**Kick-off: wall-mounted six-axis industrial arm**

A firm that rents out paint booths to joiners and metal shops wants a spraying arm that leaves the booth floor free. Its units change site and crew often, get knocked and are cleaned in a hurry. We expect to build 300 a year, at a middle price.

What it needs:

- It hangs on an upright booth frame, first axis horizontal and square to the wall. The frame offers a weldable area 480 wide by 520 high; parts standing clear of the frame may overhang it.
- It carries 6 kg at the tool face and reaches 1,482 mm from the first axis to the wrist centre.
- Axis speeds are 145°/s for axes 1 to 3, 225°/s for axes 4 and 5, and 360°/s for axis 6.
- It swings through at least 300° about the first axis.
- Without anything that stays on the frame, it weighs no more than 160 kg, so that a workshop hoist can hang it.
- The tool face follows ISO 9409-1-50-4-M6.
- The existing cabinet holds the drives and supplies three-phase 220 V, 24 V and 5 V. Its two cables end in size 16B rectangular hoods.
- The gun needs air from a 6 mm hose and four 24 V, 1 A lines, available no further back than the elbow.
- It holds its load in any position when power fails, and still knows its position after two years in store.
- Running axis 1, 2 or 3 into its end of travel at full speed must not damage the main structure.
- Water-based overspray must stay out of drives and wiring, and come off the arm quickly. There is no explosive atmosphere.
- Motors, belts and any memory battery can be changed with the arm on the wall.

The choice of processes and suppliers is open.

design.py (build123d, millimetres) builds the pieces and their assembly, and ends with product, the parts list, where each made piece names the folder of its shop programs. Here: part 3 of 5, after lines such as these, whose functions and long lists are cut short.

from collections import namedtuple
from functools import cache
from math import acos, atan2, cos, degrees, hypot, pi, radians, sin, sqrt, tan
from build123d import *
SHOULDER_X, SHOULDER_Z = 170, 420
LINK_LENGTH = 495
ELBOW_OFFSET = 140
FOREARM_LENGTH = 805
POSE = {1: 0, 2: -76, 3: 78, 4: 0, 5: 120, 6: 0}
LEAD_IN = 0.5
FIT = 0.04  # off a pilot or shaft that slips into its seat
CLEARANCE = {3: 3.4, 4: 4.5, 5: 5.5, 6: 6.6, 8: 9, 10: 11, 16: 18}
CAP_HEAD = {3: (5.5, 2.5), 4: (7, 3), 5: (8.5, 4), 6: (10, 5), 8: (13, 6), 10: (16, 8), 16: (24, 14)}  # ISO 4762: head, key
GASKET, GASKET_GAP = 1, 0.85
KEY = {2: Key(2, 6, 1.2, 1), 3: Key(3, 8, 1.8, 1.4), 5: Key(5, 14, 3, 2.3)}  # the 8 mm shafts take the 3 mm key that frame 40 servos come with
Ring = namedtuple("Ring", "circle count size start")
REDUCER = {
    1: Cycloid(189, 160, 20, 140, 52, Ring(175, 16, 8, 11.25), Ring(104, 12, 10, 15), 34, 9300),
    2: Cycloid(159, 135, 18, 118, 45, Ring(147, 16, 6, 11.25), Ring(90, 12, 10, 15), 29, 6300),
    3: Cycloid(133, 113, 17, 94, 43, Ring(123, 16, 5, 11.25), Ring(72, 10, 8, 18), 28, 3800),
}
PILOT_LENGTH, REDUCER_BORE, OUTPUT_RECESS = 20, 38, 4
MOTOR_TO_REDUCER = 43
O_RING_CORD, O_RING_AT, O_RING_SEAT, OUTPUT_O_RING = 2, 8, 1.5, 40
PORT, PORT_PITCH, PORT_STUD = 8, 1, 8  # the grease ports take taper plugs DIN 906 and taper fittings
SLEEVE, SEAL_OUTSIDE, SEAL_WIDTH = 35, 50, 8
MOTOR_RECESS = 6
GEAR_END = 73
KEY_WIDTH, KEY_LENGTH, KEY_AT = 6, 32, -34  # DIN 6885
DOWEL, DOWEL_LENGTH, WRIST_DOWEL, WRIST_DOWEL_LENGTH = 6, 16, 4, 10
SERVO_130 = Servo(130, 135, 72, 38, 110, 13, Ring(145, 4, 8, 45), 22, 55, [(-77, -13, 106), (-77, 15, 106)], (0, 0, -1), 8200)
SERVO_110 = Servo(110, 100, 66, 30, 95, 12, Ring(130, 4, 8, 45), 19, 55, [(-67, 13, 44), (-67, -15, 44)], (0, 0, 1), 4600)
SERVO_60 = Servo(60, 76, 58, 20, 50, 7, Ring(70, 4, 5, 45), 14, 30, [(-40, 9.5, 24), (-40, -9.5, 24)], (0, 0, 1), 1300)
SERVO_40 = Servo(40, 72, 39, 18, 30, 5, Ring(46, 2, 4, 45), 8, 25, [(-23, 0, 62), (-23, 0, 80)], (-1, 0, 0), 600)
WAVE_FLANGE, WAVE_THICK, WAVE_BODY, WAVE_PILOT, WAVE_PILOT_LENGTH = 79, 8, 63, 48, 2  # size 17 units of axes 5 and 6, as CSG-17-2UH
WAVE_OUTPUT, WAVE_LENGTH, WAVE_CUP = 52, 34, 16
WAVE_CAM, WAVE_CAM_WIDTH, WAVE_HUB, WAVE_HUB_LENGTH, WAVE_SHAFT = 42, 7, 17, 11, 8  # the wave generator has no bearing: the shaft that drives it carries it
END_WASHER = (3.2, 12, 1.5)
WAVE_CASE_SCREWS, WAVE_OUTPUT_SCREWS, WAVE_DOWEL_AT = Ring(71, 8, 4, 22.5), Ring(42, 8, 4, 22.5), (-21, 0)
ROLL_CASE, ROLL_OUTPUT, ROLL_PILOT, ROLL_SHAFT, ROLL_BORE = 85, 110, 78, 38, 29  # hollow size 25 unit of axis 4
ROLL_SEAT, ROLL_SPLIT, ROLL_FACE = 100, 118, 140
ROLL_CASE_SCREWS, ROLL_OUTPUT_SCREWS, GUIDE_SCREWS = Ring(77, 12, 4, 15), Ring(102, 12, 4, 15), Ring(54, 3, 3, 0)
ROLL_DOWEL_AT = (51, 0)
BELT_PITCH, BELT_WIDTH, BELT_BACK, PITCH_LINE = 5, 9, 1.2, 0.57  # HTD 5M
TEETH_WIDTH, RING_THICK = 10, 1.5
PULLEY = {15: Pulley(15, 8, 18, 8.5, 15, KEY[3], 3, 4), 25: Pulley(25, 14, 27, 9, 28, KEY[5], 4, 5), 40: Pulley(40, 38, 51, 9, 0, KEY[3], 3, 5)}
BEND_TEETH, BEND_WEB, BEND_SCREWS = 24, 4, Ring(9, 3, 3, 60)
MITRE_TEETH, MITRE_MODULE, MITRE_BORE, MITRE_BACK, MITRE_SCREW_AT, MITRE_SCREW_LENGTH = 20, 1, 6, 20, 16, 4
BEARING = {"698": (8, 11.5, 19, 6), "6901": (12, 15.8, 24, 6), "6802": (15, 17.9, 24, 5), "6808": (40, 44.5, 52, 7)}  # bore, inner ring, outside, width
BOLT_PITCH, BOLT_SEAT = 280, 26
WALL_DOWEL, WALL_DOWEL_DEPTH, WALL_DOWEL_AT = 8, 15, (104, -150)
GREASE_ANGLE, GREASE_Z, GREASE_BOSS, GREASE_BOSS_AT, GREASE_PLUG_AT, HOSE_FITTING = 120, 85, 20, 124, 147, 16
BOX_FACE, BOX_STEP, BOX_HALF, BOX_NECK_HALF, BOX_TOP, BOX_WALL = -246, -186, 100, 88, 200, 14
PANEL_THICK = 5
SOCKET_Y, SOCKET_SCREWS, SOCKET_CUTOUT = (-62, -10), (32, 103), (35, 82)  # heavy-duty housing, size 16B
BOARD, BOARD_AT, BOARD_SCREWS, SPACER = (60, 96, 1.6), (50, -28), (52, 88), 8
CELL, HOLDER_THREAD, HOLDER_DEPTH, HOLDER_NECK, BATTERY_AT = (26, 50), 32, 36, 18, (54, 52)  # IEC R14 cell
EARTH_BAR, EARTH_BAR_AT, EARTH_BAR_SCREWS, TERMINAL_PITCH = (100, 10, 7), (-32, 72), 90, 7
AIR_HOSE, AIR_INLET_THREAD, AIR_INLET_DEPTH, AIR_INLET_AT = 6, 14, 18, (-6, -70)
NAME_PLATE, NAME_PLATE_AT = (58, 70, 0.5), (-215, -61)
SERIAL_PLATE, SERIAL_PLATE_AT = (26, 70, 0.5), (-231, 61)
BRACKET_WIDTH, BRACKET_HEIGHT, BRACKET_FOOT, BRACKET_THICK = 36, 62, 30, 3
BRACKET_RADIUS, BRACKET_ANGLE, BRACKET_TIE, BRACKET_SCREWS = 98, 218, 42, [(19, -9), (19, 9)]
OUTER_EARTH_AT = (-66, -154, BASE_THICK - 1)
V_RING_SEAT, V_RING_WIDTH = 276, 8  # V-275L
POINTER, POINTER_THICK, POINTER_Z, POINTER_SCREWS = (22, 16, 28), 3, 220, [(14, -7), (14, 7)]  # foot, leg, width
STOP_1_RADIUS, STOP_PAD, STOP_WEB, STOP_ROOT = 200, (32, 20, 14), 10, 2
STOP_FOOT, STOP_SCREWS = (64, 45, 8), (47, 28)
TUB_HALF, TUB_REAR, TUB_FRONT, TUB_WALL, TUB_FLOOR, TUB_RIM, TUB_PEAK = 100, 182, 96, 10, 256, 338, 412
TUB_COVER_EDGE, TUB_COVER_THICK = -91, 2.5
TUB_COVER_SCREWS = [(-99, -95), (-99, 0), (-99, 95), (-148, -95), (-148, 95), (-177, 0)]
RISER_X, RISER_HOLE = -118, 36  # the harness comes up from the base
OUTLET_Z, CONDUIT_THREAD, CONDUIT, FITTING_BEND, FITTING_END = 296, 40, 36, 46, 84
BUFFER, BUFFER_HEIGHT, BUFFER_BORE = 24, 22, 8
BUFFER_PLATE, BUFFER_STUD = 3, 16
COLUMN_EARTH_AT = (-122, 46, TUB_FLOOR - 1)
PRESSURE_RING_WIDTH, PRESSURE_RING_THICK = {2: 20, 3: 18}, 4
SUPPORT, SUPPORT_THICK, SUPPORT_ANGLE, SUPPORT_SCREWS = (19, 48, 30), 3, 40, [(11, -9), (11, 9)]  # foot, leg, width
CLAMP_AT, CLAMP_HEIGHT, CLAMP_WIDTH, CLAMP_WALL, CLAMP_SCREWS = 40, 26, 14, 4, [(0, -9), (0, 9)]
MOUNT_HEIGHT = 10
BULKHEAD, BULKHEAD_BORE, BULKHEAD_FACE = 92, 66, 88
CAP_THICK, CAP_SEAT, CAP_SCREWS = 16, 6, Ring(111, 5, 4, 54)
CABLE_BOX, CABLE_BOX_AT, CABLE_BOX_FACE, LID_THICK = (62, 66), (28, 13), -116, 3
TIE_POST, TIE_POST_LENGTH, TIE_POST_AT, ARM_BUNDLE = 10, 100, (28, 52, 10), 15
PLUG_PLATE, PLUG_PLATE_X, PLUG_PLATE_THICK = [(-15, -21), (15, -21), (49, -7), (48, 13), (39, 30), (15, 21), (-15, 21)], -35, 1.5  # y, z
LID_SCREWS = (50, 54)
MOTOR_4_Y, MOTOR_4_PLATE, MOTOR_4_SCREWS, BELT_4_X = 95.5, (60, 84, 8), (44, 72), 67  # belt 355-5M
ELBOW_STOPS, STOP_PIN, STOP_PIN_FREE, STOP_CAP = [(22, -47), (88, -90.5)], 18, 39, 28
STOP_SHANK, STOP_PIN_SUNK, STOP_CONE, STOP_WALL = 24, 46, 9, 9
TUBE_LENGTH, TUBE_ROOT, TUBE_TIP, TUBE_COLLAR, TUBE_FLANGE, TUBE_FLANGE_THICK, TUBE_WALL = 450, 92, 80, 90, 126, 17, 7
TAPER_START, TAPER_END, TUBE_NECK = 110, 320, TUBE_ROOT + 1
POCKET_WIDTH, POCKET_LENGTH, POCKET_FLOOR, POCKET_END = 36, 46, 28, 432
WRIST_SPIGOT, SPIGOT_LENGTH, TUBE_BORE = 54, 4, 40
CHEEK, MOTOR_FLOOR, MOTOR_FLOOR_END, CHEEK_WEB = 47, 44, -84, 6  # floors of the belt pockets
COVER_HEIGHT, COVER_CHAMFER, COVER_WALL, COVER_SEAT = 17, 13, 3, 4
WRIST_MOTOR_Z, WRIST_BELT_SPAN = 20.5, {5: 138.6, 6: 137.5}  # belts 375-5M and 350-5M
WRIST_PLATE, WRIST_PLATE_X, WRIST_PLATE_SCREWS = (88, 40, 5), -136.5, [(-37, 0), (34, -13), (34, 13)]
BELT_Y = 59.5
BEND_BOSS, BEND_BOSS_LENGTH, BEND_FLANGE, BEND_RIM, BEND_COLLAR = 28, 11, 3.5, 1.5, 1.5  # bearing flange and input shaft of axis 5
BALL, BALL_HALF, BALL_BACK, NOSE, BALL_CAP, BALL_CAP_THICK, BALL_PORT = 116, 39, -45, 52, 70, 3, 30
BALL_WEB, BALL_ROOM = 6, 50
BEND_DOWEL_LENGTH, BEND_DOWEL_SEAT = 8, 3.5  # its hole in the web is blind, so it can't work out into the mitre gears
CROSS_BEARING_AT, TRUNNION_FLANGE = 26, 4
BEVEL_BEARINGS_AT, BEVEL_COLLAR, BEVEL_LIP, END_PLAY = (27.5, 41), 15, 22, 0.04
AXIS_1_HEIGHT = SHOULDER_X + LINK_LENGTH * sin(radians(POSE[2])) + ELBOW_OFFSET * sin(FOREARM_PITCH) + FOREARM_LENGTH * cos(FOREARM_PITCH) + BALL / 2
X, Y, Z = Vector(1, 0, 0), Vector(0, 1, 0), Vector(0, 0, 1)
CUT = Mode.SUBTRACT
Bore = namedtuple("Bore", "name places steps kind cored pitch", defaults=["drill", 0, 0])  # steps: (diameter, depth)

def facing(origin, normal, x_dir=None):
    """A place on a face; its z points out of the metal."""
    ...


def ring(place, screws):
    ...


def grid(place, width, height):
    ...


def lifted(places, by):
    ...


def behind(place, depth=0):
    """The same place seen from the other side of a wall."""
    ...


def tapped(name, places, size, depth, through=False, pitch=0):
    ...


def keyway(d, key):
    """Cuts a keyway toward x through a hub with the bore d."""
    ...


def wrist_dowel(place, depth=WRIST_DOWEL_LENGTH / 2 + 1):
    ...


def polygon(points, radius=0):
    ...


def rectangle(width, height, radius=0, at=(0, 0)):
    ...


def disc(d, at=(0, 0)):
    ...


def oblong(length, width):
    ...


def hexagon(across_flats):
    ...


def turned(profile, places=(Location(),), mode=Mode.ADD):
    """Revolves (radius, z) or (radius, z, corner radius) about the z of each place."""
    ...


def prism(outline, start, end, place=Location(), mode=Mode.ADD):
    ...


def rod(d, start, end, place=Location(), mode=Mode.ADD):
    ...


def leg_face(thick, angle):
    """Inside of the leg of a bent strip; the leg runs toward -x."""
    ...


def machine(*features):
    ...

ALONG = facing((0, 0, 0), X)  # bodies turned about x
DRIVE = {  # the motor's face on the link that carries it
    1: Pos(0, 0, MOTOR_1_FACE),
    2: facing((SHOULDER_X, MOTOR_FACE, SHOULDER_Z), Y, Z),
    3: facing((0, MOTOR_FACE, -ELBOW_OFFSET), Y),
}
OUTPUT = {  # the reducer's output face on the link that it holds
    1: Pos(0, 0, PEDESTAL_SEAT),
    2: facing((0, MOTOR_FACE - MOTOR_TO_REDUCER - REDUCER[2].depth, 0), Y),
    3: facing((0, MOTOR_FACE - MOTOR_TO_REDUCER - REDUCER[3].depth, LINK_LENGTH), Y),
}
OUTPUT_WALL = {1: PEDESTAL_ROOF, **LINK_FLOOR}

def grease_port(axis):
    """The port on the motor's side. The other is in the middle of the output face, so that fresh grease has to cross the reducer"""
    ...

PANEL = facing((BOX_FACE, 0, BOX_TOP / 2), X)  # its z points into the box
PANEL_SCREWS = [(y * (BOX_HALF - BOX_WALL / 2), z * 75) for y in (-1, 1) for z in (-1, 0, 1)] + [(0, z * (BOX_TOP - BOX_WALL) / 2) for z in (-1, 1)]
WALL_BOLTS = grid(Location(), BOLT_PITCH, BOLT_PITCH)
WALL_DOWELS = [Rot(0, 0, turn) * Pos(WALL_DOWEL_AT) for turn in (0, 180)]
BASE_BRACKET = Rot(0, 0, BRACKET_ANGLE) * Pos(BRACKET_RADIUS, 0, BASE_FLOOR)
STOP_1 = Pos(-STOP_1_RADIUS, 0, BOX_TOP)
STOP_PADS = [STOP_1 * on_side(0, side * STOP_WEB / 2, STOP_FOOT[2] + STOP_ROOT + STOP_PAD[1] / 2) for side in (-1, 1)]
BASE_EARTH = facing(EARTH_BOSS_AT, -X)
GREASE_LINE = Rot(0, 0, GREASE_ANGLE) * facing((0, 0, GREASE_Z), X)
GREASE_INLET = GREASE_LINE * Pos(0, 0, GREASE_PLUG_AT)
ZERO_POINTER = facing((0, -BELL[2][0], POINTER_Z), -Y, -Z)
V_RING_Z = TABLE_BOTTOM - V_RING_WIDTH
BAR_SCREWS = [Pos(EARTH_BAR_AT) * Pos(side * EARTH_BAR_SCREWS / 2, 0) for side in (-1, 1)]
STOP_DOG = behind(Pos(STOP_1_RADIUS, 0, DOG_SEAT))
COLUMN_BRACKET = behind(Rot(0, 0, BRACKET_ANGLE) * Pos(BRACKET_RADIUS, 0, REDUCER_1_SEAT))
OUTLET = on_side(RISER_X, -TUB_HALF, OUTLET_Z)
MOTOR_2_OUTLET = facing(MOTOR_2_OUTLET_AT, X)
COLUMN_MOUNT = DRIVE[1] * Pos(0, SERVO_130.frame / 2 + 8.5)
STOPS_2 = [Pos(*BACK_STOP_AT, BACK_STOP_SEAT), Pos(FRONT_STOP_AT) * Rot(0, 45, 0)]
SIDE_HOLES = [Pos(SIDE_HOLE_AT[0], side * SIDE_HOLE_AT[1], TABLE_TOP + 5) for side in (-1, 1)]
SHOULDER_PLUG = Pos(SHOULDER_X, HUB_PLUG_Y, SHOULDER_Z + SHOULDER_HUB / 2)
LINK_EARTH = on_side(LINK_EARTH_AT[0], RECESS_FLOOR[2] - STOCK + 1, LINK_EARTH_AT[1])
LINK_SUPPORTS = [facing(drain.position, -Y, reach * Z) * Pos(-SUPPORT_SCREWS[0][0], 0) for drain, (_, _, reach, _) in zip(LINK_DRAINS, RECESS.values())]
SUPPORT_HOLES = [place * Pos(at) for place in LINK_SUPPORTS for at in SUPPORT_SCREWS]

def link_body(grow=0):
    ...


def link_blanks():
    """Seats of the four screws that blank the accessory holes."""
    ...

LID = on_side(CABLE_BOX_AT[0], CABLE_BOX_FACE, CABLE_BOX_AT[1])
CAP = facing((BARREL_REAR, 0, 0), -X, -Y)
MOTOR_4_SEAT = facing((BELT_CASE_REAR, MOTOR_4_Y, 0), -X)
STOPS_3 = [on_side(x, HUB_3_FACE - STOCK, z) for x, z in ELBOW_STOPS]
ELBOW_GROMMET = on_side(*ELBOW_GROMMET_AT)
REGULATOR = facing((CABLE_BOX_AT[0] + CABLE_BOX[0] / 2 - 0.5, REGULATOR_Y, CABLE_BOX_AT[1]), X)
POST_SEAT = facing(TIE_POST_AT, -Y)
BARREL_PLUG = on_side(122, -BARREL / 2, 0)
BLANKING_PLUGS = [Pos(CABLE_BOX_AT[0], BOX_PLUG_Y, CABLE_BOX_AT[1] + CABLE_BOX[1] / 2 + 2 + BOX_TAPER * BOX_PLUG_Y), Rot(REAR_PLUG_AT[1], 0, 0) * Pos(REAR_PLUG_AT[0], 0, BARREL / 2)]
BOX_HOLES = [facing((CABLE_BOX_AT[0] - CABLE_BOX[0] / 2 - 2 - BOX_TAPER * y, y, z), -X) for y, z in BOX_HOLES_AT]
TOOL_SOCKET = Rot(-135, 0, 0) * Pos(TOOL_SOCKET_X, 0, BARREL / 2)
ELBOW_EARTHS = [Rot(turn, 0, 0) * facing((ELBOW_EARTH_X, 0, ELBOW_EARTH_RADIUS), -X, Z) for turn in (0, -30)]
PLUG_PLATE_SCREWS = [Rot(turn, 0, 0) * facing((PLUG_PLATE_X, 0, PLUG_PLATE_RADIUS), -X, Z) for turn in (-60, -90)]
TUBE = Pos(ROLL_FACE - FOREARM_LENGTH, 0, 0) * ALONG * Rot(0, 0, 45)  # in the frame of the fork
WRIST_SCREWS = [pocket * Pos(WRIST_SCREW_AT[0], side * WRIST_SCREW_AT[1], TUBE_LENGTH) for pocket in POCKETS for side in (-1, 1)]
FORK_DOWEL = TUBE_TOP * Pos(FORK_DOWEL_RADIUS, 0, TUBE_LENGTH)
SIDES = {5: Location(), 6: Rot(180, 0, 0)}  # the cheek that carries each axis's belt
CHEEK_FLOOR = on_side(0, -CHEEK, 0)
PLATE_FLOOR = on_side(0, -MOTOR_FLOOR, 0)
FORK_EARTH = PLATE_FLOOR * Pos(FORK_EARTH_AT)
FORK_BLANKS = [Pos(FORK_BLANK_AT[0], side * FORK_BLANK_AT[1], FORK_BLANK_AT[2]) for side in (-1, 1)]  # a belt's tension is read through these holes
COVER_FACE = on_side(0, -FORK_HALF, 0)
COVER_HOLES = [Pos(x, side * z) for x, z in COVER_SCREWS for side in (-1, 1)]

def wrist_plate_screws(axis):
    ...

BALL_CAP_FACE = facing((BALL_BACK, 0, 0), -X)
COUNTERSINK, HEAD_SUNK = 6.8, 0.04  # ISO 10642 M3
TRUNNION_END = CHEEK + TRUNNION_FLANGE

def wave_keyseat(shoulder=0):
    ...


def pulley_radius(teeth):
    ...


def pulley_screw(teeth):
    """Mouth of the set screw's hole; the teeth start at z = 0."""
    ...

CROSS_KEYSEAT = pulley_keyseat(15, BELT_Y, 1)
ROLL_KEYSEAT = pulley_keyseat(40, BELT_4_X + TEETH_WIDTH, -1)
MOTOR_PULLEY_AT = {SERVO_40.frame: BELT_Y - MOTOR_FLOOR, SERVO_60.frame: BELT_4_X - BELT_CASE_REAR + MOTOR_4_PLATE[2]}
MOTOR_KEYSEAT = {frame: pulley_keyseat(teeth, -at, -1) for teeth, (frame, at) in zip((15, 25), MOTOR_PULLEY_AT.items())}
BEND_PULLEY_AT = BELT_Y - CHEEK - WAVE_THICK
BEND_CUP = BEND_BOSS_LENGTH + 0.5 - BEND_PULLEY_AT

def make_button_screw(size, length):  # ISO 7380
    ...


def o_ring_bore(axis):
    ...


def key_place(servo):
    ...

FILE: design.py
def make_key(width=KEY_WIDTH, length=KEY_LENGTH):
    with BuildPart() as key:
        prism(oblong(length, width), 0, width)
    return key.part


# ======== Bought units


def make_servo_case(servo):
    """Stator and end shields of a servo motor, with room for its brake and encoder; its shaft points to -z."""
    large = servo.frame > 100
    half = servo.frame / 2 - (3 if large else 0)
    diagonal = servo.screws.circle / 2 - CAP_HEAD[servo.screws.size][0] / 2 - 0.5
    shield, end = servo.length - (18 if large else 0), servo.length + servo.cap_length
    with BuildSketch() as section:
        Rectangle(2 * half, 2 * half)
        Rectangle(2 * diagonal, 2 * diagonal, rotation=45, mode=Mode.INTERSECT)
    with BuildPart() as case:
        prism(rectangle(servo.frame, servo.frame, servo.frame / 10), 0, servo.flange)
        rod(servo.pilot - FIT, -5 if large else -3, 0)
        prism(section.sketch, servo.flange, shield)
        if large:
            with BuildSketch() as grooves, PolarLocations(half, 4), GridLocations(0, 9, 1, 5):
                Rectangle(3, 3)
            prism(grooves.sketch, servo.flange + 10, shield - 4, mode=CUT)
            turned([(0, shield), (half, shield), (half, servo.length, 4), (servo.cap / 2 + 1, servo.length, 2), (servo.cap / 2, end, 4), (0, end)])
            prism(rectangle(30, 30, 6, (-servo.cap / 2 - 2, 0)), servo.length, end - 3)  # encoder lead cover
            add([place * make_button_screw(5, 8) for place in ring(Pos(0, 0, servo.length), Ring(2 * half - 18, 4, 5, 45))])  # tie screws
        else:
            prism(offset(section.sketch, -0.5, mode=Mode.PRIVATE), shield, end)
        for mouth in servo.sockets:
            socket = facing(mouth, Vector(servo.out))
            if large:
                prism(rectangle(26, 26, 4, (4, 0)), -28, -8, socket)
                rod(16, -8, 0, socket)
            elif servo == SERVO_60:
                prism(rectangle(18, 14, 2, (2, 0)), -16, -5, socket)
                rod(12, -5, 0, socket)
            else:
                prism(rectangle(13, 13), -12, 0, socket)
        machine(Bore("screws", ring(Pos(0, 0, servo.flange), servo.screws._replace(count=4)), [(CLEARANCE[servo.screws.size], servo.flange)]))
        turned(rotor_section(servo, 0.05), mode=CUT)
        add([make_servo_brake(servo), make_servo_encoder(servo)], mode=CUT)
    return case.part


def make_servo_brake(servo):
    """Coil, springs, armature and friction disc, behind the rotor."""
    with BuildPart() as brake:
        rod(0.75 * servo.frame, servo.length - 27, servo.length - 7)
        Hole(servo.shaft / 2 + 0.05)
    return brake.part


def make_servo_encoder(servo):
    with BuildPart() as encoder:
        rod(0.8 * servo.cap, servo.length, servo.length + servo.cap_length - 4)
        turned(rotor_section(servo, 0.05), mode=CUT)
    return encoder.part

def rotor_section(servo, gap=0):
    r, drum, end = servo.shaft / 2 + gap, min(servo.frame / 4 + 3, 30) + 10 * gap, servo.length - 5
    return [(0, -servo.shaft_length), (r - LEAD_IN, -servo.shaft_length), (r, LEAD_IN - servo.shaft_length), (r, 15 - gap), (drum, 15 - gap), (drum, end - 25 + gap),
            (r, end - 25 + gap), (r, end + gap), (3 + gap, end + gap), (3 + gap, end + 15 + gap), (0, end + 15 + gap)]


def shaft_thread(servo):
    return tapped("shaft end", [behind(Location(), servo.shaft_length)], 6, 16)


def make_servo_rotor(servo):
    with BuildPart() as rotor:
        turned(rotor_section(servo))
        if servo.frame > 100:
            add(key_place(servo) * make_key(), mode=CUT)
            machine(shaft_thread(servo))
        else:
            machine(MOTOR_KEYSEAT[servo.frame])
    return rotor.part


def make_cycloid_case(axis):
    """Pin ring with the outer races of both main bearings; z = 0 is the face that is screwed down."""
    unit = REDUCER[axis]
    bore, pilot, flange, groove, end = unit.output / 2 + 0.05, (unit.pilot - FIT) / 2, unit.flange / 2, o_ring_bore(axis) / 2, 10 - unit.depth
    low, high = O_RING_AT - 1.4, O_RING_AT + 1.4
    with BuildPart() as case:
        turned([(bore, end), (pilot - 1, end), (pilot - 1, -unit.thick), (flange, -unit.thick), (flange, 0), (pilot, 0), (pilot, low), (groove, low), (groove, high), (pilot, high),
                (pilot, PILOT_LENGTH - 1), (pilot - 1, PILOT_LENGTH), (bore, PILOT_LENGTH), (bore, 2), (bore - 4, 2), (bore - 4, -14), (bore, -14)])
        machine(Bore("screws", ring(Location(), unit.case_screws), [(CLEARANCE[unit.case_screws.size], unit.thick)]))
    return case.part


def cycloid_threads(axis):
    unit = REDUCER[axis]
    return tapped("output screws", ring(behind(Location(), unit.depth), unit.output_screws), unit.output_screws.size, 20)


def make_cycloid_output(axis):
    """Carrier with crankshafts, spur gears and both discs."""
    unit = REDUCER[axis]
    bore, r, face = REDUCER_BORE / 2, (unit.output - FIT) / 2, behind(Location(), unit.depth)
    with BuildPart() as output:
        turned([(bore, -unit.depth), (r - LEAD_IN, -unit.depth), (r, LEAD_IN - unit.depth), (r, -14.05), (r - 4, -14.05), (r - 4, 2.05), (r, 2.05), (r, PILOT_LENGTH - 1), (bore, PILOT_LENGTH - 1)])
        machine(cycloid_threads(axis), Bore("dowel", [face * Pos(unit.dowel_at, 0)], [(DOWEL, DOWEL_LENGTH / 2 + 1)], "ream"))
    return output.part


def make_input_gear(servo):
    r, bore, end = SLEEVE / 2, servo.shaft / 2 + 0.01, -servo.shaft_length
    with BuildPart() as gear:
        turned([(bore + LEAD_IN, -MOTOR_RECESS), (r, -MOTOR_RECESS), (r, end - 4), (r - 2, end - 8), (9, end - 8), (9, -GEAR_END), (3.3, -GEAR_END), (3.3, end), (bore, end), (bore, -MOTOR_RECESS - LEAD_IN)])
        prism(rectangle(5.6, KEY_WIDTH + 0.02, at=(servo.shaft / 2, 0)), end + 2, -MOTOR_RECESS, mode=CUT)
    return gear.part


def roll_case_threads():
    return [tapped("case screws", ring(behind(Pos(0, 0, ROLL_SEAT)), ROLL_CASE_SCREWS), 4, 10)]


def roll_output_threads():
    return [tapped("forearm screws", ring(Pos(0, 0, ROLL_FACE) * Rot(0, 0, 45), ROLL_OUTPUT_SCREWS), 4, 10), tapped("guide tube", ring(Pos(0, 0, ROLL_FACE + 3), GUIDE_SCREWS), 3, 8)]


def make_roll_reducer_case():
    r, bore = (ROLL_CASE - FIT) / 2, ROLL_SHAFT / 2 + 2.05
    with BuildPart() as case:
        turned([(bore, ROLL_SEAT), (r - LEAD_IN, ROLL_SEAT), (r, ROLL_SEAT + LEAD_IN), (r, ROLL_SPLIT + 10), (bore, ROLL_SPLIT + 10)])
        machine(*roll_case_threads())
    return case.part


def make_roll_reducer_output():
    r, race, pilot, bore = ROLL_OUTPUT / 2, ROLL_CASE / 2 + 0.03, (ROLL_PILOT - FIT) / 2, ROLL_BORE / 2
    with BuildPart() as output:
        turned([(race, ROLL_SPLIT), (r, ROLL_SPLIT), (r, ROLL_FACE), (pilot, ROLL_FACE), (pilot, ROLL_FACE + 3), (bore, ROLL_FACE + 3), (bore, ROLL_SPLIT + 10.05), (race, ROLL_SPLIT + 10.05)])
        machine(*roll_output_threads(), wrist_dowel(Rot(0, 0, 45) * Pos(*ROLL_DOWEL_AT, ROLL_FACE)))
    return output.part


def make_roll_wave_generator():
    r, bore, teeth = ROLL_SHAFT / 2, ROLL_BORE / 2, BELT_4_X + TEETH_WIDTH
    shoulder = teeth + PULLEY[40].hub_length
    with BuildPart() as shaft:
        turned([(bore, BELT_4_X), (r - LEAD_IN, BELT_4_X), (r, BELT_4_X + LEAD_IN), (r, shoulder), (r + 2, shoulder), (r + 2, ROLL_SPLIT + 9.5), (bore, ROLL_SPLIT + 9.5)])
        machine(ROLL_KEYSEAT)
    return shaft.part


def make_wave_case():
    pilot, flange, body, race, bore, end = (WAVE_PILOT - FIT) / 2, WAVE_FLANGE / 2, (WAVE_BODY - FIT) / 2, WAVE_OUTPUT / 2 + 0.03, WAVE_CAM / 2 + 1.05, WAVE_LENGTH - 8
    with BuildPart() as case:
        turned([(bore, -WAVE_PILOT_LENGTH), (pilot, -WAVE_PILOT_LENGTH), (pilot, 0), (flange, 0), (flange, WAVE_THICK), (body, WAVE_THICK), (body, end - 1), (body - 1, end), (race, end), (race, 10), (bore, 10)])
        machine(Bore("screws", ring(Pos(0, 0, WAVE_THICK), WAVE_CASE_SCREWS), [(CLEARANCE[4], WAVE_THICK)]))
    return case.part


def wave_threads():
    return [tapped("output screws", ring(Pos(0, 0, WAVE_LENGTH), WAVE_OUTPUT_SCREWS), 4, 8)]


def make_wave_output():
    """Flexspline cup and output flange."""
    r, cup = (WAVE_OUTPUT - FIT) / 2, WAVE_CAM / 2
    with BuildPart() as output:
        turned([(0, WAVE_CUP), (cup + 0.05, WAVE_CUP), (cup + 0.05, 1), (cup + 1, 1), (cup + 1, 10.05), (r, 10.05), (r, WAVE_LENGTH - LEAD_IN), (r - LEAD_IN, WAVE_LENGTH), (0, WAVE_LENGTH)])
        machine(*wave_threads(), wrist_dowel(Pos(*WAVE_DOWEL_AT, WAVE_LENGTH)))
    return output.part


def make_wave_generator():
    """The oval cam with its thin bearing is drawn round"""
    with BuildPart() as cam:
        rod(WAVE_HUB, 0, WAVE_HUB_LENGTH)
        rod(WAVE_CAM, 1, 1 + WAVE_CAM_WIDTH)
        Hole(WAVE_SHAFT / 2)
        keyway(WAVE_SHAFT, KEY[3])
    return cam.part


def make_belt(teeth, other_teeth, span):
    """The belt's back, round a pulley at the origin and one at x = span; its teeth are left off"""
    with BuildPart() as belt:
        for grow, mode in ((BELT_BACK, Mode.ADD), (0, CUT)):
            ends = [(0, pulley_radius(teeth) + grow), (span, pulley_radius(other_teeth) + grow)]
            lean = (ends[0][1] - ends[1][1]) / span
            side = [(x + r * lean, r * sqrt(1 - lean**2)) for x, r in ends]
            with BuildSketch():
                with BuildLine():
                    ThreePointArc(side[0], (-ends[0][1], 0), (side[0][0], -side[0][1]))
                    ThreePointArc(side[1], (span + ends[1][1], 0), (side[1][0], -side[1][1]))
                    Line(*side)
                    Line(*[(x, -y) for x, y in side])
                make_face()
            extrude(amount=BELT_WIDTH, dir=Z, mode=mode)
    return belt.part


MITRE_HUB = 16
MITRE_SCREW = facing((MITRE_HUB / 2, 0, MITRE_SCREW_AT), X)


def make_mitre_gear():
    """Straight mitre gear with the apex of its pitch cone at the origin."""
    m, r, k = MITRE_MODULE, MITRE_MODULE * MITRE_TEETH / 2, sqrt(0.5)
    tip, root, toe = (r + m * k, r - m * k), (r - 1.6 * m * k, r + 1.6 * m * k), 0.7
    flank = [(-1.25 * m, 0.45 * m), (-0.5 * m, 0.68 * m), (0, 0.85 * m), (1.2 * m, 1.5 * m)]
    with BuildPart() as gap:
        for size in (toe - 0.08, 1.02):
            with BuildSketch(Plane((size * r, 0, size * r), (k, 0, -k), (k, 0, k))):
                with BuildLine():
                    for side in (-1, 1):
                        Spline(*[(size * u, side * size * v) for u, v in flank])
                    for u, v in (flank[0], flank[-1]):
                        Line((size * u, -size * v), (size * u, size * v))
                make_face()
        loft(ruled=True)
    with BuildPart() as gear:
        turned([(MITRE_BORE / 2, toe * root[1]), (toe * root[0], toe * root[1]), (toe * tip[0], toe * tip[1]), tip, (MITRE_HUB / 2, 2 * r - MITRE_HUB / 2), (MITRE_HUB / 2, MITRE_BACK), (MITRE_BORE / 2, MITRE_BACK)])
        add([Rot(0, 0, 360 * (n + 0.5) / MITRE_TEETH) * gap.part for n in range(MITRE_TEETH)], mode=CUT)
        keyway(MITRE_BORE, KEY[2])
        machine(tapped("set screw", [MITRE_SCREW], 3, 6, True))
    return gear.part


def make_stop_buffer():
    """Polyurethane, cast on the plate of its stud; the key goes in through the bore."""
    with BuildPart() as buffer:
        turned([(BUFFER_BORE / 2, BUFFER_PLATE), (BUFFER / 2, BUFFER_PLATE), (BUFFER / 2, BUFFER_HEIGHT, 2), (BUFFER_BORE / 2, BUFFER_HEIGHT)])
    return buffer.part


def make_buffer_stud():
    with BuildPart() as plate:
        rod(BUFFER, 0, BUFFER_PLATE)
        rod(8, -BUFFER_STUD, 0)
        prism(hexagon(4), -1, BUFFER_PLATE, mode=CUT)
    return plate.part


def make_stop_pad():
    with BuildPart() as pad:
        prism(rectangle(*STOP_PAD[:2], 1), 0, STOP_PAD[2])
    return pad.part


def make_stop_cap():
    bore, r, top = STOP_PIN / 2 - 0.2, STOP_CAP / 2, STOP_PIN_FREE + 3
    with BuildPart() as cap:
        turned([(bore, STOP_CONE), (r, STOP_CONE), (r, top, 2), (4.5, top), (4.5, STOP_PIN_FREE), (bore, STOP_PIN_FREE)])
    return cap.part


def make_v_ring():
    """Stretched from its free bore of 247 onto the base; its lip wipes the underside of the column."""
    r, lip = V_RING_SEAT / 2 - 0.2, V_RING_WIDTH + 0.2
    with BuildPart() as seal:
        turned([(r, 0), (r + 5, 0), (r + 5, 3.5), (r + 1.5, 4.5), (r + 6.7, lip - 1), (r + 6.2, lip), (r, 5.5)])
    return seal.part


INSERT_DEPTH = 14  # of a socket's contact insert behind its flange


def make_heavy_duty_socket():
    """Bulkhead housing, size 16B, with its insert and two latches."""
    with BuildPart() as socket:
        prism(rectangle(43, 113, 4), 0, 4)
        prism(rectangle(43, 93, 5), 4, 27)
        prism(rectangle(35, 83, 2), 16, 27, mode=CUT)
        prism(rectangle(33, 78, 2), -INSERT_DEPTH, 22)
        for side in (-1, 1):
            prism(polygon([(side * 22, 10), (side * 32, 10), (side * 46, 30), (side * 46, 36), (side * 40, 36)]), -23.5, 23.5, ALONG)
        prism(rectangle(43, 86), 27, 37, mode=CUT)
        machine(Bore("screws", grid(Pos(0, 0, 4), *SOCKET_SCREWS), [(CLEARANCE[4], 4)]))
    return socket.part


def make_battery():
    with BuildPart() as cell:
        turned([(0, 0), (CELL[0] / 2, 0, 1), (CELL[0] / 2, CELL[1] - 1, 1), (3.5, CELL[1] - 1), (3.5, CELL[1]), (0, CELL[1])])
    return cell.part


def make_battery_holder():
    """The cell is changed from outside, under a sealed screw cap; the contact springs are left out"""
    r, bore, floor = HOLDER_THREAD / 2, CELL[0] / 2 + 0.3, HOLDER_NECK - CELL[1]
    with BuildPart() as holder:
        turned([(0, -HOLDER_DEPTH), (r, -HOLDER_DEPTH, 1), (r, 0), (r + 4, 0), (r + 4, 3), (r, 3), (r, HOLDER_NECK), (bore, HOLDER_NECK), (bore, floor), (0, floor)])
    return holder.part


def make_battery_cap():
    r = HOLDER_THREAD / 2
    with BuildPart() as cap:
        turned([(r, -7), (r + 4, -7), (r + 4, 3, 1), (0, 3), (0, 0), (r, 0)])
    return cap.part


def make_earth_bar():
    """Its eleven screw terminals are left out"""
    with BuildPart() as bar:
        prism(rectangle(*EARTH_BAR[:2]), 0, EARTH_BAR[2])
        with GridLocations(EARTH_BAR_SCREWS, 0, 2, 1):
            Hole(CLEARANCE[4] / 2)
    return bar.part


def make_air_inlet():
    with BuildPart() as union:
        prism(hexagon(17), 0, 5)
        rod(AIR_INLET_THREAD, -AIR_INLET_DEPTH, 12)
        Hole(AIR_HOSE / 2)
    return union.part


def make_hose_fitting():
    with BuildPart() as fitting:
        prism(hexagon(12), 0, HOSE_FITTING / 2)
        rod(11, 0, HOSE_FITTING)
        rod(PORT, -PORT_STUD, 0)
        rod(AIR_HOSE, 2, HOSE_FITTING, mode=CUT)
        Hole(2)
    return fitting.part


AIR_ELBOW_MOUTH = facing((16, 0, -17), X)  # from the regulator's seat


def make_air_elbow():
    with BuildPart() as elbow:
        rod(AIR_HOSE + 0.05, AIR_ELBOW_MOUTH.position.Z, 0)
        rod(10, -21, 0, AIR_ELBOW_MOUTH)
        rod(4, AIR_ELBOW_MOUTH.position.Z, 0, mode=CUT)
        rod(AIR_HOSE, -19, 0, AIR_ELBOW_MOUTH, CUT)
    return elbow.part


TOOL_SOCKET_DEPTH = 11


def make_tool_socket():
    with BuildPart() as socket:
        prism(hexagon(13), 0, 4)
        rod(10, -TOOL_SOCKET_DEPTH, 10)
        rod(8, 3, 10, mode=CUT)
    return socket.part


CONDUIT_BORE, FITTING_BORE, FITTING_COLLAR, FITTING_LENGTH, FITTING_SOCKET = 27, 32, 5, 24, 19  # the claws and ribs that catch the conduit's corrugations are left out
GLAND_THREAD = LID_THICK + 8


def fitting_spigot(length):
    r = CONDUIT_THREAD / 2
    turned([(0, -length), (r, -length), (r, 0), (r + 4, 0), (r + 4, FITTING_COLLAR, 1), (0, FITTING_COLLAR)])


def make_conduit_elbow():
    outlet = facing((FITTING_END, 0, FITTING_COLLAR + FITTING_BEND), X)
    bend = Axis((FITTING_BEND, 0, FITTING_COLLAR), Y)
    with BuildPart() as elbow:
        fitting_spigot(TUB_WALL + 10)
        for d, mode in ((CONDUIT + 5, Mode.ADD), (FITTING_BORE, CUT)):
            revolve(Pos(0, 0, FITTING_COLLAR) * disc(d), bend, 90, mode=mode)
            rod(d, FITTING_BEND - FITTING_END, 0, outlet, mode)
        rod(CONDUIT + 8, -10, 0, outlet)
        rod(CONDUIT, -FITTING_SOCKET, 0, outlet, CUT)
        rod(FITTING_BORE, -TUB_WALL - 10, FITTING_COLLAR, mode=CUT)
    return elbow.part


def make_conduit_clamp():
    """Its hinged lid is drawn shut, simplified; the conduit lies along x."""
    middle = Pos(0, 0, CLAMP_HEIGHT) * ALONG
    with BuildPart() as clamp:
        prism(rectangle(CLAMP_WIDTH, SUPPORT[2]), 0, CLAMP_HEIGHT)
        rod(CONDUIT + 2 * CLAMP_WALL, -CLAMP_WIDTH / 2, CLAMP_WIDTH / 2, middle)
        rod(CONDUIT, -CLAMP_WIDTH / 2, CLAMP_WIDTH / 2, middle, CUT)
        machine(clamp_threads())
    return clamp.part


def clamp_threads():
    return tapped("inserts", [behind(Pos(at)) for at in CLAMP_SCREWS], 5, 6.5)


def make_conduit_gland():
    with BuildPart() as gland:
        fitting_spigot(GLAND_THREAD)
        rod(CONDUIT + 6, FITTING_COLLAR, FITTING_LENGTH)
        rod(CONDUIT, FITTING_COLLAR, FITTING_LENGTH, mode=CUT)
        Hole(FITTING_BORE / 2)
    return gland.part


def make_locknut(thread, flats):
    with BuildPart() as nut:
        prism(hexagon(flats), 0, 5)
        rod(1.09 * flats, 0, 5, mode=Mode.INTERSECT)
        Hole(thread / 2)
    return nut.part


def make_grommet(hole, bore, length, squeeze=0.3):
    with BuildPart() as grommet:
        turned([(bore / 2, -length, 1), (hole / 2 - 0.5, -length), (hole / 2 + squeeze, 2 - length), (hole / 2 + squeeze, 0), (hole / 2 + 2, 0), (hole / 2 + 2, 2), (bore / 2, 2, 1)])
    return grommet.part


def make_tie_mount():
    """Saddle for a cable tie; the cable lies along x."""
    with BuildPart() as mount:
        prism(rectangle(24, 16, 2), 0, MOUNT_HEIGHT)
        prism(rectangle(10, 16), MOUNT_HEIGHT - 4, MOUNT_HEIGHT - 2, mode=CUT)
        machine(Bore("screw", [Pos(0, 0, MOUNT_HEIGHT)], [(10, MOUNT_HEIGHT - 3), (CLEARANCE[5], MOUNT_HEIGHT)]))
    return mount.part


def make_tie_post():
    with BuildPart() as post:
        prism(hexagon(TIE_POST), 0, TIE_POST_LENGTH)
        rod(6, -10, 0)
    return post.part


def make_air_regulator():
    """Fed from inside the arm through its stud; the hoses from its two push-in outlets come with the spray gun."""
    with BuildPart() as body:
        turned([(0, -10), (5, -10), (5, 0), (12, 0), (12, 8), (17, 10), (17, 40, 3), (13, 42), (13, 62), (4, 62), (4, 70), (0, 70)])
        for turn in (0, 90):
            port = Rot(0, 0, turn) * facing((0, 0, 28 if turn else 50), -X)
            prism(hexagon(14), 0, 24, port)
            rod(10, 24, 36, port)
            rod(6, 0, 36, port, CUT)
        rod(6.5, 24, 54, mode=CUT)
        rod(AIR_HOSE, -10, 24, mode=CUT)
    return body.part


def make_regulator_knob():
    with BuildPart() as knob:
        turned([(4, 62), (15, 62, 2), (15, 86, 5), (0, 86), (0, 70), (4, 70)])
    return knob.part


FILM = 0.3  # several turns, without their creases
LINK_FILM, FOREARM_FILM = (142, 388), (24, 305)


def make_link_film():
    with BuildPart() as film:
        add(link_body(FILM))
        prism(rectangle(400, 400), *LINK_FILM, mode=Mode.INTERSECT)
        add(link_body(), mode=CUT)
    return film.part


def make_forearm_film():
    start, end = FOREARM_FILM
    tube = [(TUBE_ROOT / 2, start), (TUBE_ROOT / 2, TAPER_START), (TUBE_ROOT / 2 - (TUBE_ROOT - TUBE_TIP) / 2 * (end - TAPER_START) / (TAPER_END - TAPER_START), end)]
    with BuildPart() as film:
        turned(tube + [(r + FILM, z) for r, z in reversed(tube)])
    return film.part


# ======== Where everything sits

BASE = Plane((0, 0, AXIS_1_HEIGHT), -Z, -Y).location
COLUMN = BASE * Rot(0, 0, POSE[1])
ARM = COLUMN * Pos(SHOULDER_X, 0, SHOULDER_Z) * Rot(0, POSE[2], 0)
ELBOW = ARM * Pos(0, 0, LINK_LENGTH) * Rot(0, POSE[3], 0) * Pos(0, 0, ELBOW_OFFSET)
FORK = ELBOW * Pos(FOREARM_LENGTH, 0, 0) * Rot(POSE[4], 0, 0)
HAND = FORK * Rot(0, POSE[5], 0)
TOOL = HAND * Rot(POSE[6], 0, 0) * ALONG

CONNECTORS = BASE * PANEL * Pos(0, 0, -GASKET_GAP)
SOCKETS = [behind(CONNECTORS * Pos(y, 0), PANEL_THICK) for y in SOCKET_Y]
WRIST_MOTOR_X = {axis: -sqrt(span**2 - WRIST_MOTOR_Z**2) for axis, span in WRIST_BELT_SPAN.items()}
WRIST_PLATES = {axis: FORK * side * PLATE_FLOOR * Pos(WRIST_MOTOR_X[axis], WRIST_MOTOR_Z) for axis, side in SIDES.items()}
SERVO = {1: SERVO_130, 2: SERVO_130, 3: SERVO_110, 4: SERVO_60, 5: SERVO_40, 6: SERVO_40}
MOTOR = {
    1: COLUMN * DRIVE[1],
    2: COLUMN * DRIVE[2],
    3: ELBOW * DRIVE[3],
    4: ELBOW * MOTOR_4_SEAT * Pos(0, 0, MOTOR_4_PLATE[2]) * Rot(0, 0, -90),
    5: behind(WRIST_PLATES[5]),
    6: behind(WRIST_PLATES[6]),
}
GEAR = {
    **{axis: MOTOR[axis] * Pos(0, 0, -MOTOR_TO_REDUCER) for axis in REDUCER},
    4: ELBOW * ALONG,
    5: behind(FORK * CHEEK_FLOOR, -WAVE_THICK),
    6: HAND * ALONG * Pos(0, 0, NOSE),
}
DRIVEN = {
    1: BASE * OUTPUT[1],
    2: ARM * OUTPUT[2],
    3: ARM * OUTPUT[3],
    4: FORK * Pos(-FOREARM_LENGTH, 0, 0) * ALONG,
    5: behind(HAND * CHEEK_FLOOR, -WAVE_THICK),
    6: TOOL * Pos(0, 0, NOSE),
}
TRUNNION = FORK * facing((0, 0, 0), Y)
CROSS_SHAFT = HAND * facing((0, 0, 0), Y) * Rot(0, 0, 180 / MITRE_TEETH)
BEVEL_SHAFT = HAND * ALONG
CROSS_BEARINGS = [CROSS_SHAFT * Pos(0, 0, at) for at in (CROSS_BEARING_AT, TRUNNION_END - BEARING["698"][3])]
BEVEL_BEARINGS = [BEVEL_SHAFT * Pos(0, 0, at) for at in BEVEL_BEARINGS_AT]
BEND_BEARINGS = [GEAR[5] * Pos(0, 0, -at) for at in (BEARING["6802"][3], BEND_BOSS_LENGTH)]
BEND_PULLEY = behind(GEAR[5], BEND_PULLEY_AT)
END_WASHERS = [GEAR[axis] * Pos(0, 0, WAVE_HUB_LENGTH) for axis in SIDES]
PULLEYS = {
    15: [*(behind(MOTOR[axis], MOTOR_PULLEY_AT[SERVO[axis].frame]) for axis in SIDES), CROSS_SHAFT * Pos(0, 0, BELT_Y)],
    25: [behind(MOTOR[4], MOTOR_PULLEY_AT[SERVO[4].frame])],
    40: [behind(GEAR[4], -BELT_4_X - TEETH_WIDTH)],
}
MITRE_SHAFTS = [CROSS_SHAFT, BEVEL_SHAFT]
WAVE_DOWELS = {axis: DRIVEN[axis] * Pos(*WAVE_DOWEL_AT, WAVE_LENGTH) for axis in SIDES}
WRIST_DOWELS = [FORK * TUBE * Pos(ROLL_DOWEL_AT), FORK * TUBE * FORK_DOWEL, WAVE_DOWELS[6]]
COVERS = [FORK * side * COVER_FACE * Pos(0, 0, GASKET_GAP) for side in SIDES.values()]
BUFFERS = [COLUMN * place for place in STOPS_2]
OUTPUT_PORTS = [behind(DRIVEN[axis], OUTPUT_WALL[axis]) for axis in REDUCER]
GREASE_PORTS = [COLUMN * grease_port(1), COLUMN * grease_port(2), ELBOW * grease_port(3), BASE * GREASE_INLET, *OUTPUT_PORTS[1:]]
GREASE_FITTINGS = [behind(BASE * GREASE_LINE, -GREASE_BOSS_AT), OUTPUT_PORTS[0]]
TIE_MOUNT = COLUMN * COLUMN_MOUNT
EARTHS = [BASE * BASE_EARTH, ARM * LINK_EARTH, COLUMN * Pos(COLUMN_EARTH_AT), BASE * Pos(OUTER_EARTH_AT)]
ARM_EARTHS = [*(ELBOW * place for place in ELBOW_EARTHS), FORK * FORK_EARTH]
HOLDER, AIR_INLET = (behind(CONNECTORS * Pos(at), PANEL_THICK) for at in (BATTERY_AT, AIR_INLET_AT))
CLAMPS = [ARM * place * leg_face(SUPPORT_THICK, SUPPORT_ANGLE) * Pos(-CLAMP_AT, 0) for place in LINK_SUPPORTS]
ELBOW_CAP, BOX_LID = (ELBOW * place * Pos(0, 0, GASKET_GAP) for place in (CAP, LID))
BRACKETS = [BASE * BASE_BRACKET, COLUMN * COLUMN_BRACKET]
CONDUIT_ELBOW = COLUMN * OUTLET * Pos(0, 0, 2)
CONDUIT_GLAND = BOX_LID * Pos(0, 0, LID_THICK)
GLAND_SEAL = behind(CONDUIT_GLAND, GLAND_THREAD)
RISER = COLUMN * Pos(RISER_X, 0, TUB_FLOOR)
WRIST_GROMMET = FORK * TUBE * Pos(0, 0, TUBE_LENGTH + SPIGOT_LENGTH)
MOTOR_GROMMETS = [COLUMN * MOTOR_2_OUTLET, ELBOW * ELBOW_GROMMET]


def in_keyseat(shaft, slot):
    return shaft * slot.plane * Pos(0, 0, -slot.depth)


def on_key(bore, key, at, length):
    """A set screw whose tip bears on a key."""
    return facing((bore / 2 - key.shaft_depth + key.width + length, 0, at), X)


def pulley_screws(teeth):
    p = PULLEY[teeth]
    return [place * on_key(p.bore, p.key, pulley_screw(teeth).position.Z, p.screw_length) for place in PULLEYS[teeth]]


def wrist_belt(axis):
    turn = degrees(atan2(WRIST_MOTOR_Z, WRIST_MOTOR_X[axis]))
    return FORK * SIDES[axis] * CHEEK_FLOOR * Pos(0, 0, BELT_Y - CHEEK + 0.5) * Rot(0, 0, turn)


def on(frame, places):
    return [frame * place for place in places]


# Each piece: the bodies that carry its copies (the last one named takes the rest), and their places.
LAYOUT = {
    "Base": (["base"], [BASE]),
    "Wall plate": (["base"], [BASE]),
    "Wall washer": (["base"], on(BASE, lifted(WALL_BOLTS, BOLT_SEAT))),
    "Wall bolt": (["base"], on(BASE, lifted(WALL_BOLTS, BOLT_SEAT + 3))),
    "Wall dowel": (["base"], on(BASE, lifted(WALL_DOWELS, -WALL_DOWEL_DEPTH))),
    "Name plate": (["base"], [BASE * Pos(*NAME_PLATE_AT, BOX_TOP)]),
    "Serial plate": (["base"], [BASE * Pos(*SERIAL_PLATE_AT, BOX_TOP)]),
    "Stop block": (["base"], [BASE * STOP_1]),
    "Stop pad": (["base"], on(BASE, STOP_PADS)),
    "Stop block screw": (["base"], grid(BASE * STOP_1 * Pos(0, 0, STOP_FOOT[2]), *STOP_SCREWS)),
    "Zero pointer": (["base"], [BASE * ZERO_POINTER]),
    "Pointer screw": (["base"], [BASE * ZERO_POINTER * Pos(*at, POINTER_THICK) for at in POINTER_SCREWS]),
    "V-ring": (["base"], [BASE * Pos(0, 0, V_RING_Z)]),
    "Connector gasket": (["base"], [CONNECTORS]),
    "Connector plate": (["base"], [CONNECTORS]),
    "Connector plate screw": (["base"], [behind(CONNECTORS * Pos(at), PANEL_THICK) for at in PANEL_SCREWS]),
    "Power socket": (["base"], SOCKETS[:1]),
    "Signal socket": (["base"], SOCKETS[1:]),
    "Socket screw": (["base"], [place for socket in SOCKETS for place in grid(socket * Pos(0, 0, 4), *SOCKET_SCREWS)]),
    "Encoder board": (["base"], [CONNECTORS * Pos(*BOARD_AT, SPACER)]),
    "Board spacer": (["base"], grid(CONNECTORS * Pos(BOARD_AT), *BOARD_SCREWS)),

    "Board screw": (["base"], grid(CONNECTORS * Pos(*BOARD_AT, SPACER + BOARD[2]), *BOARD_SCREWS)),
    "Battery": (["base"], [behind(HOLDER, -HOLDER_NECK)]),
    "Battery holder": (["base"], [HOLDER]),
    "Battery cap": (["base"], lifted([HOLDER], HOLDER_NECK)),
    "Holder nut": (["base"], [CONNECTORS * Pos(BATTERY_AT)]),
    "Air inlet": (["base"], [AIR_INLET]),
    "Air inlet nut": (["base"], [CONNECTORS * Pos(AIR_INLET_AT)]),
    "Earth bar": (["base"], [CONNECTORS * Pos(EARTH_BAR_AT)]),
    "Earth washer": (["base", "link arm", "column", "base"], EARTHS),
    "Earth screw": (["base", "link arm", "column", "base"], lifted(EARTHS, 1)),
    "Plate earth washer": (["base"], on(CONNECTORS, lifted(BAR_SCREWS, EARTH_BAR[2]))),
    "Plate earth screw": (["base"], on(CONNECTORS, lifted(BAR_SCREWS, EARTH_BAR[2] + 0.8))),
    "Arm earth washer": (["elbow", "elbow", "forearm"], ARM_EARTHS),
    "Arm earth screw": (["elbow", "elbow", "forearm"], lifted(ARM_EARTHS, 0.8)),
    "Cable bracket": (["base", "column"], BRACKETS),
    "Bracket screw": (["base", "base", "column"], [bracket * Pos(*at, BRACKET_THICK) for bracket in BRACKETS for at in BRACKET_SCREWS]),
    "Reducer 1 case": (["column"], [GEAR[1]]),
    "Reducer 1 output": (["base"], [DRIVEN[1] * Pos(0, 0, REDUCER[1].depth)]),
    "Reducer 1 input gear": (["rotor 1"], [MOTOR[1]]),
    "Reducer 1 O-ring": (["column"], [GEAR[1] * Pos(0, 0, O_RING_AT)]),
    "Reducer 1 case screw": (["column"], ring(behind(GEAR[1], REDUCER[1].thick), REDUCER[1].case_screws)),
    "Reducer 1 output screw": (["base"], ring(behind(DRIVEN[1], OUTPUT_WALL[1]), REDUCER[1].output_screws)),
    "Reducer 2 case": (["column"], [GEAR[2]]),
    "Reducer 2 output": (["link arm"], [DRIVEN[2] * Pos(0, 0, REDUCER[2].depth)]),
    "Reducer 2 input gear": (["rotor 2"], [MOTOR[2]]),
    "Reducer 2 O-ring": (["column"], [GEAR[2] * Pos(0, 0, O_RING_AT)]),
    "Reducer 2 case screw": (["column"], ring(behind(GEAR[2], REDUCER[2].thick), REDUCER[2].case_screws)),
    "Shoulder pressure ring": (["link arm"], [behind(DRIVEN[2], OUTPUT_WALL[2])]),
    "Reducer 2 output screw": (["link arm"], ring(behind(DRIVEN[2], OUTPUT_WALL[2] + PRESSURE_RING_THICK), REDUCER[2].output_screws)),
    "Reducer 3 case": (["elbow"], [GEAR[3]]),
    "Reducer 3 output": (["link arm"], [DRIVEN[3] * Pos(0, 0, REDUCER[3].depth)]),
    "Reducer 3 input gear": (["rotor 3"], [MOTOR[3]]),
    "Reducer 3 O-ring": (["elbow"], [GEAR[3] * Pos(0, 0, O_RING_AT)]),
    "Reducer 3 case screw": (["elbow"], ring(behind(GEAR[3], REDUCER[3].thick), REDUCER[3].case_screws)),
    "Elbow pressure ring": (["link arm"], [behind(DRIVEN[3], OUTPUT_WALL[3])]),
    "Reducer 3 output screw": (["link arm"], ring(behind(DRIVEN[3], OUTPUT_WALL[3] + PRESSURE_RING_THICK), REDUCER[3].output_screws)),
    "Output dowel": (["base", "link arm"], [DRIVEN[axis] * Pos(REDUCER[axis].dowel_at, 0, -DOWEL_LENGTH / 2) for axis in REDUCER]),
    "Output O-ring": (["base", "link arm"], [DRIVEN[axis] * Pos(0, 0, -O_RING_SEAT / 2) for axis in REDUCER]),
    "Shaft seal": (["column", "column", "elbow"], [MOTOR[axis] * Pos(0, 0, -MOTOR_RECESS - SEAL_WIDTH) for axis in REDUCER]),
    "Main motor stator": (["column"], [MOTOR[1], MOTOR[2]]),
    "Main motor brake": (["column"], [MOTOR[1], MOTOR[2]]),
    "Main motor encoder": (["column"], [MOTOR[1], MOTOR[2]]),
    "Main motor rotor": (["rotor 1", "rotor 2"], [MOTOR[1], MOTOR[2]]),
    "Elbow motor stator": (["elbow"], [MOTOR[3]]),
    "Elbow motor brake": (["elbow"], [MOTOR[3]]),
    "Elbow motor encoder": (["elbow"], [MOTOR[3]]),
    "Elbow motor rotor": (["rotor 3"], [MOTOR[3]]),
    "Roll motor stator": (["elbow"], [MOTOR[4]]),
    "Roll motor brake": (["elbow"], [MOTOR[4]]),
    "Roll motor encoder": (["elbow"], [MOTOR[4]]),
    "Roll motor rotor": (["rotor 4"], [MOTOR[4]]),
    "Wrist motor stator": (["forearm"], [MOTOR[5], MOTOR[6]]),
    "Wrist motor brake": (["forearm"], [MOTOR[5], MOTOR[6]]),
    "Wrist motor encoder": (["forearm"], [MOTOR[5], MOTOR[6]]),
    "Wrist motor rotor": (["rotor 5", "rotor 6"], [MOTOR[5], MOTOR[6]]),
    "Shaft key": (["rotor 1", "rotor 2", "rotor 3"], [MOTOR[axis] * key_place(SERVO[axis]) for axis in REDUCER]),
    "Sealing washer": (["rotor 1", "rotor 2", "rotor 3"], [behind(MOTOR[axis], GEAR_END) for axis in REDUCER]),
    "Input gear screw": (["rotor 1", "rotor 2", "rotor 3"], [behind(MOTOR[axis], GEAR_END + 1) for axis in REDUCER]),
    "Motor 1 screw": (["column"], ring(MOTOR[1] * Pos(0, 0, SERVO[1].flange), SERVO[1].screws)),
    "Motor 2 screw": (["column"], ring(MOTOR[2] * Pos(0, 0, SERVO[2].flange), SERVO[2].screws)),
    "Motor 3 screw": (["elbow"], ring(MOTOR[3] * Pos(0, 0, SERVO[3].flange), SERVO[3].screws)),
    "Column": (["column"], [COLUMN]),
    "Column cover": (["column"], [COLUMN * Pos(0, 0, TUB_RIM)]),
    "Column cover screw": (["column"], [COLUMN * Pos(*at, TUB_RIM + TUB_COVER_THICK) for at in TUB_COVER_SCREWS]),
    "Stop buffer": (["column"], BUFFERS),
    "Buffer stud": (["column"], BUFFERS),
    "Stop pin": (["elbow"], on(ELBOW, STOPS_3)),
    "Stop cap": (["elbow"], on(ELBOW, STOPS_3)),
    "Side plug": (["column"], on(COLUMN, lifted(SIDE_HOLES, -1))),
    "Stop dog": (["column"], [COLUMN * STOP_DOG]),
    "Grease plug": (["column", "column", "elbow", "base", "link arm"], GREASE_PORTS),
    "Grease fitting": (["base"], GREASE_FITTINGS),
    "Hub plug": (["column", "elbow"], [COLUMN * SHOULDER_PLUG, ELBOW * BARREL_PLUG]),
    "Blanking plug": (["elbow"], on(ELBOW, BLANKING_PLUGS)),
    "Box screw": (["elbow"], on(ELBOW, BOX_HOLES)),
    "Riser grommet": (["column"], [RISER]),
    "Motor grommet": (["column", "elbow"], MOTOR_GROMMETS),
    "Wrist grommet": (["forearm"], [WRIST_GROMMET]),
    "Conduit washer": (["column"], [COLUMN * OUTLET]),
    "Conduit elbow": (["column"], [CONDUIT_ELBOW]),
    "Conduit gland": (["elbow"], [CONDUIT_GLAND]),
    "Gland seal": (["elbow"], [GLAND_SEAL]),
    "Conduit locknut": (["column", "elbow"], [behind(COLUMN * OUTLET, TUB_WALL), behind(BOX_LID)]),
    "Tie mount": (["column"], [TIE_MOUNT]),
    "Tie mount screw": (["column"], lifted([TIE_MOUNT], 3)),
    "Conduit support": (["link arm"], on(ARM, LINK_SUPPORTS)),
    "Support screw": (["link arm"], on(ARM, lifted(SUPPORT_HOLES, SUPPORT_THICK))),
    "Conduit clamp": (["link arm"], CLAMPS),
    "Clamp screw": (["link arm"], [behind(clamp * Pos(at), SUPPORT_THICK) for clamp in CLAMPS for at in CLAMP_SCREWS]),
    "Link arm": (["link arm"], [ARM]),
    "Blanking screw": (["link arm"], on(ARM, link_blanks())),
    "Link film": (["link arm"], [ARM]),
    "Elbow housing": (["elbow"], [ELBOW]),
    "Elbow cap gasket": (["elbow"], lifted([ELBOW_CAP], -GASKET)),
    "Elbow cap": (["elbow"], [ELBOW_CAP]),
    "Elbow cap screw": (["elbow"], ring(ELBOW_CAP * Pos(0, 0, CAP_SEAT), CAP_SCREWS)),
    "Lid gasket": (["elbow"], lifted([BOX_LID], -GASKET)),
    "Cable box lid": (["elbow"], [BOX_LID]),
    "Lid screw": (["elbow"], grid(CONDUIT_GLAND, *LID_SCREWS)),
    "Air regulator": (["elbow"], [ELBOW * REGULATOR]),
    "Regulator knob": (["elbow"], [ELBOW * REGULATOR]),
    "Air elbow": (["elbow"], [ELBOW * REGULATOR]),
    "Tool socket": (["elbow"], [ELBOW * TOOL_SOCKET]),
    "Tie post": (["elbow"], [ELBOW * POST_SEAT]),
    "Plug plate": (["elbow"], [ELBOW * ALONG * Pos(0, 0, PLUG_PLATE_X - PLUG_PLATE_THICK)]),
    "Plug plate screw": (["elbow"], on(ELBOW, lifted(PLUG_PLATE_SCREWS, PLUG_PLATE_THICK))),
    "Roll motor plate": (["elbow"], [ELBOW * MOTOR_4_SEAT]),
    "Roll plate screw": (["elbow"], grid(ELBOW * MOTOR_4_SEAT * Pos(0, 0, MOTOR_4_PLATE[2]), *MOTOR_4_SCREWS)),
    "Motor 4 screw": (["elbow"], ring(MOTOR[4] * Pos(0, 0, SERVO[4].flange), SERVO[4].screws)),
    "Reducer 4 case": (["elbow"], [GEAR[4]]),
    "Reducer 4 output": (["forearm"], [DRIVEN[4]]),
    "Reducer 4 wave generator": (["input 4"], [GEAR[4]]),
    "Reducer 4 case screw": (["elbow"], ring(behind(GEAR[4], -BULKHEAD), ROLL_CASE_SCREWS)),
    "Roll pulley": (["input 4"], PULLEYS[40]),
    "Roll pulley screw": (["input 4"], pulley_screws(40)),
    "Roll motor key": (["rotor 4"], [in_keyseat(MOTOR[4], MOTOR_KEYSEAT[SERVO[4].frame])]),
    "Wrist pulley key": (["rotor 5", "rotor 6", "cross shaft"], [*(in_keyseat(MOTOR[axis], MOTOR_KEYSEAT[SERVO[axis].frame]) for axis in SIDES), in_keyseat(CROSS_SHAFT, CROSS_KEYSEAT)]),
    "Wave generator key": (["input 4", "input 5", "bevel shaft"], [in_keyseat(GEAR[4], ROLL_KEYSEAT), *(in_keyseat(GEAR[axis], wave_keyseat()) for axis in SIDES)]),
    "Roll motor pulley": (["rotor 4"], PULLEYS[25]),
    "Roll motor pulley screw": (["rotor 4"], pulley_screws(25)),
    "Bend pulley": (["input 5"], [BEND_PULLEY]),
    "Bend pulley screw": (["input 5"], ring(BEND_PULLEY * Pos(0, 0, BEND_CUP + BEND_WEB - HEAD_SUNK), BEND_SCREWS)),
    "Wrist pulley": (["rotor 5", "rotor 6", "cross shaft"], PULLEYS[15]),
    "Wrist pulley screw": (["rotor 5", "rotor 6", "cross shaft"], pulley_screws(15)),
    "Roll pulley ring": (["rotor 4"], lifted(PULLEYS[25], TEETH_WIDTH)),
    "Wrist pulley ring": (["rotor 5", "rotor 6"], lifted(PULLEYS[15][:2], TEETH_WIDTH)),  # the driven pulleys have none: the belts slide onto them
    "Roll belt": (["elbow"], [GEAR[4] * Pos(0, 0, BELT_4_X + 0.5)]),
    "Bend belt": (["forearm"], [wrist_belt(5)]),
    "Flange belt": (["forearm"], [wrist_belt(6)]),
    "Guide tube": (["forearm"], [DRIVEN[4] * Pos(0, 0, ROLL_FACE + 3)]),
    "Guide tube screw": (["forearm"], ring(DRIVEN[4] * Pos(0, 0, ROLL_FACE + 7), GUIDE_SCREWS)),
    "Forearm tube": (["forearm"], [FORK * TUBE]),
    "Forearm screw": (["forearm"], ring(FORK * TUBE * Pos(0, 0, TUBE_FLANGE_THICK), ROLL_OUTPUT_SCREWS)),
    "Forearm film": (["forearm"], [FORK * TUBE]),
    "Wrist fork": (["forearm"], [FORK]),
    "Wrist screw": (["forearm"], on(FORK * TUBE, [behind(place, TUBE_LENGTH - POCKET_END) for place in WRIST_SCREWS])),
    "Wrist dowel": (["forearm", "forearm", "flange"], lifted(WRIST_DOWELS, -WRIST_DOWEL_LENGTH / 2)),
    "Bend dowel": (["tilting body"], [behind(WAVE_DOWELS[5], -BEND_DOWEL_SEAT)]),
    "Fork blanking screw": (["forearm"], on(FORK, FORK_BLANKS)),
    "Wrist gasket": (["forearm"], lifted(COVERS, -GASKET)),
    "Wrist cover": (["forearm"], COVERS),
    "Left cover screw": (["forearm"], on(COVERS[0], lifted(COVER_HOLES, COVER_SEAT))),
    "Right cover screw": (["forearm"], on(COVERS[1], lifted(COVER_HOLES, COVER_SEAT))),
    "Wrist motor plate": (["forearm"], list(WRIST_PLATES.values())),
    "Motor 5 screw": (["forearm"], [behind(place, SERVO[5].flange) for place in ring(WRIST_PLATES[5], SERVO[5].screws)]),
    "Motor 5 plate screw": (["forearm"], on(FORK, lifted(wrist_plate_screws(5), WRIST_PLATE[2]))),
    "Motor 6 screw": (["forearm"], [behind(place, SERVO[6].flange) for place in ring(WRIST_PLATES[6], SERVO[6].screws)]),
    "Motor 6 plate screw": (["forearm"], on(FORK, lifted(wrist_plate_screws(6), WRIST_PLATE[2]))),
    "Reducer 5 case": (["forearm"], [GEAR[5]]),
    "Reducer 5 output": (["tilting body"], [DRIVEN[5]]),
    "Reducer 5 wave generator": (["input 5"], [GEAR[5]]),
    "Reducer 6 case": (["tilting body"], [GEAR[6]]),
    "Reducer 6 output": (["flange"], [DRIVEN[6]]),
    "Reducer 6 wave generator": (["bevel shaft"], [GEAR[6]]),
    "End washer": (["input 5", "bevel shaft"], END_WASHERS),
    "End screw": (["input 5", "bevel shaft"], lifted(END_WASHERS, END_WASHER[2])),
    "Bend flange": (["forearm"], [GEAR[5]]),
    "Bend shaft": (["input 5"], [GEAR[5]]),
    "Bend bearing inner": (["input 5"], BEND_BEARINGS),
    "Bend bearing outer": (["forearm"], BEND_BEARINGS),
    "Reducer 5 case screw": (["forearm"], ring(behind(GEAR[5], BEND_RIM), WAVE_CASE_SCREWS)),
    "Reducer 5 output screw": (["tilting body"], ring(DRIVEN[5] * Pos(0, 0, WAVE_LENGTH + BALL_WEB), WAVE_OUTPUT_SCREWS)),
    "Reducer 6 case screw": (["tilting body"], ring(GEAR[6] * Pos(0, 0, WAVE_THICK), WAVE_CASE_SCREWS)),
    "Tilting body": (["tilting body"], [HAND]),
    "Gear cap O-ring": (["tilting body"], [HAND * BALL_CAP_FACE * Pos(0, 0, -O_RING_SEAT / 2)]),
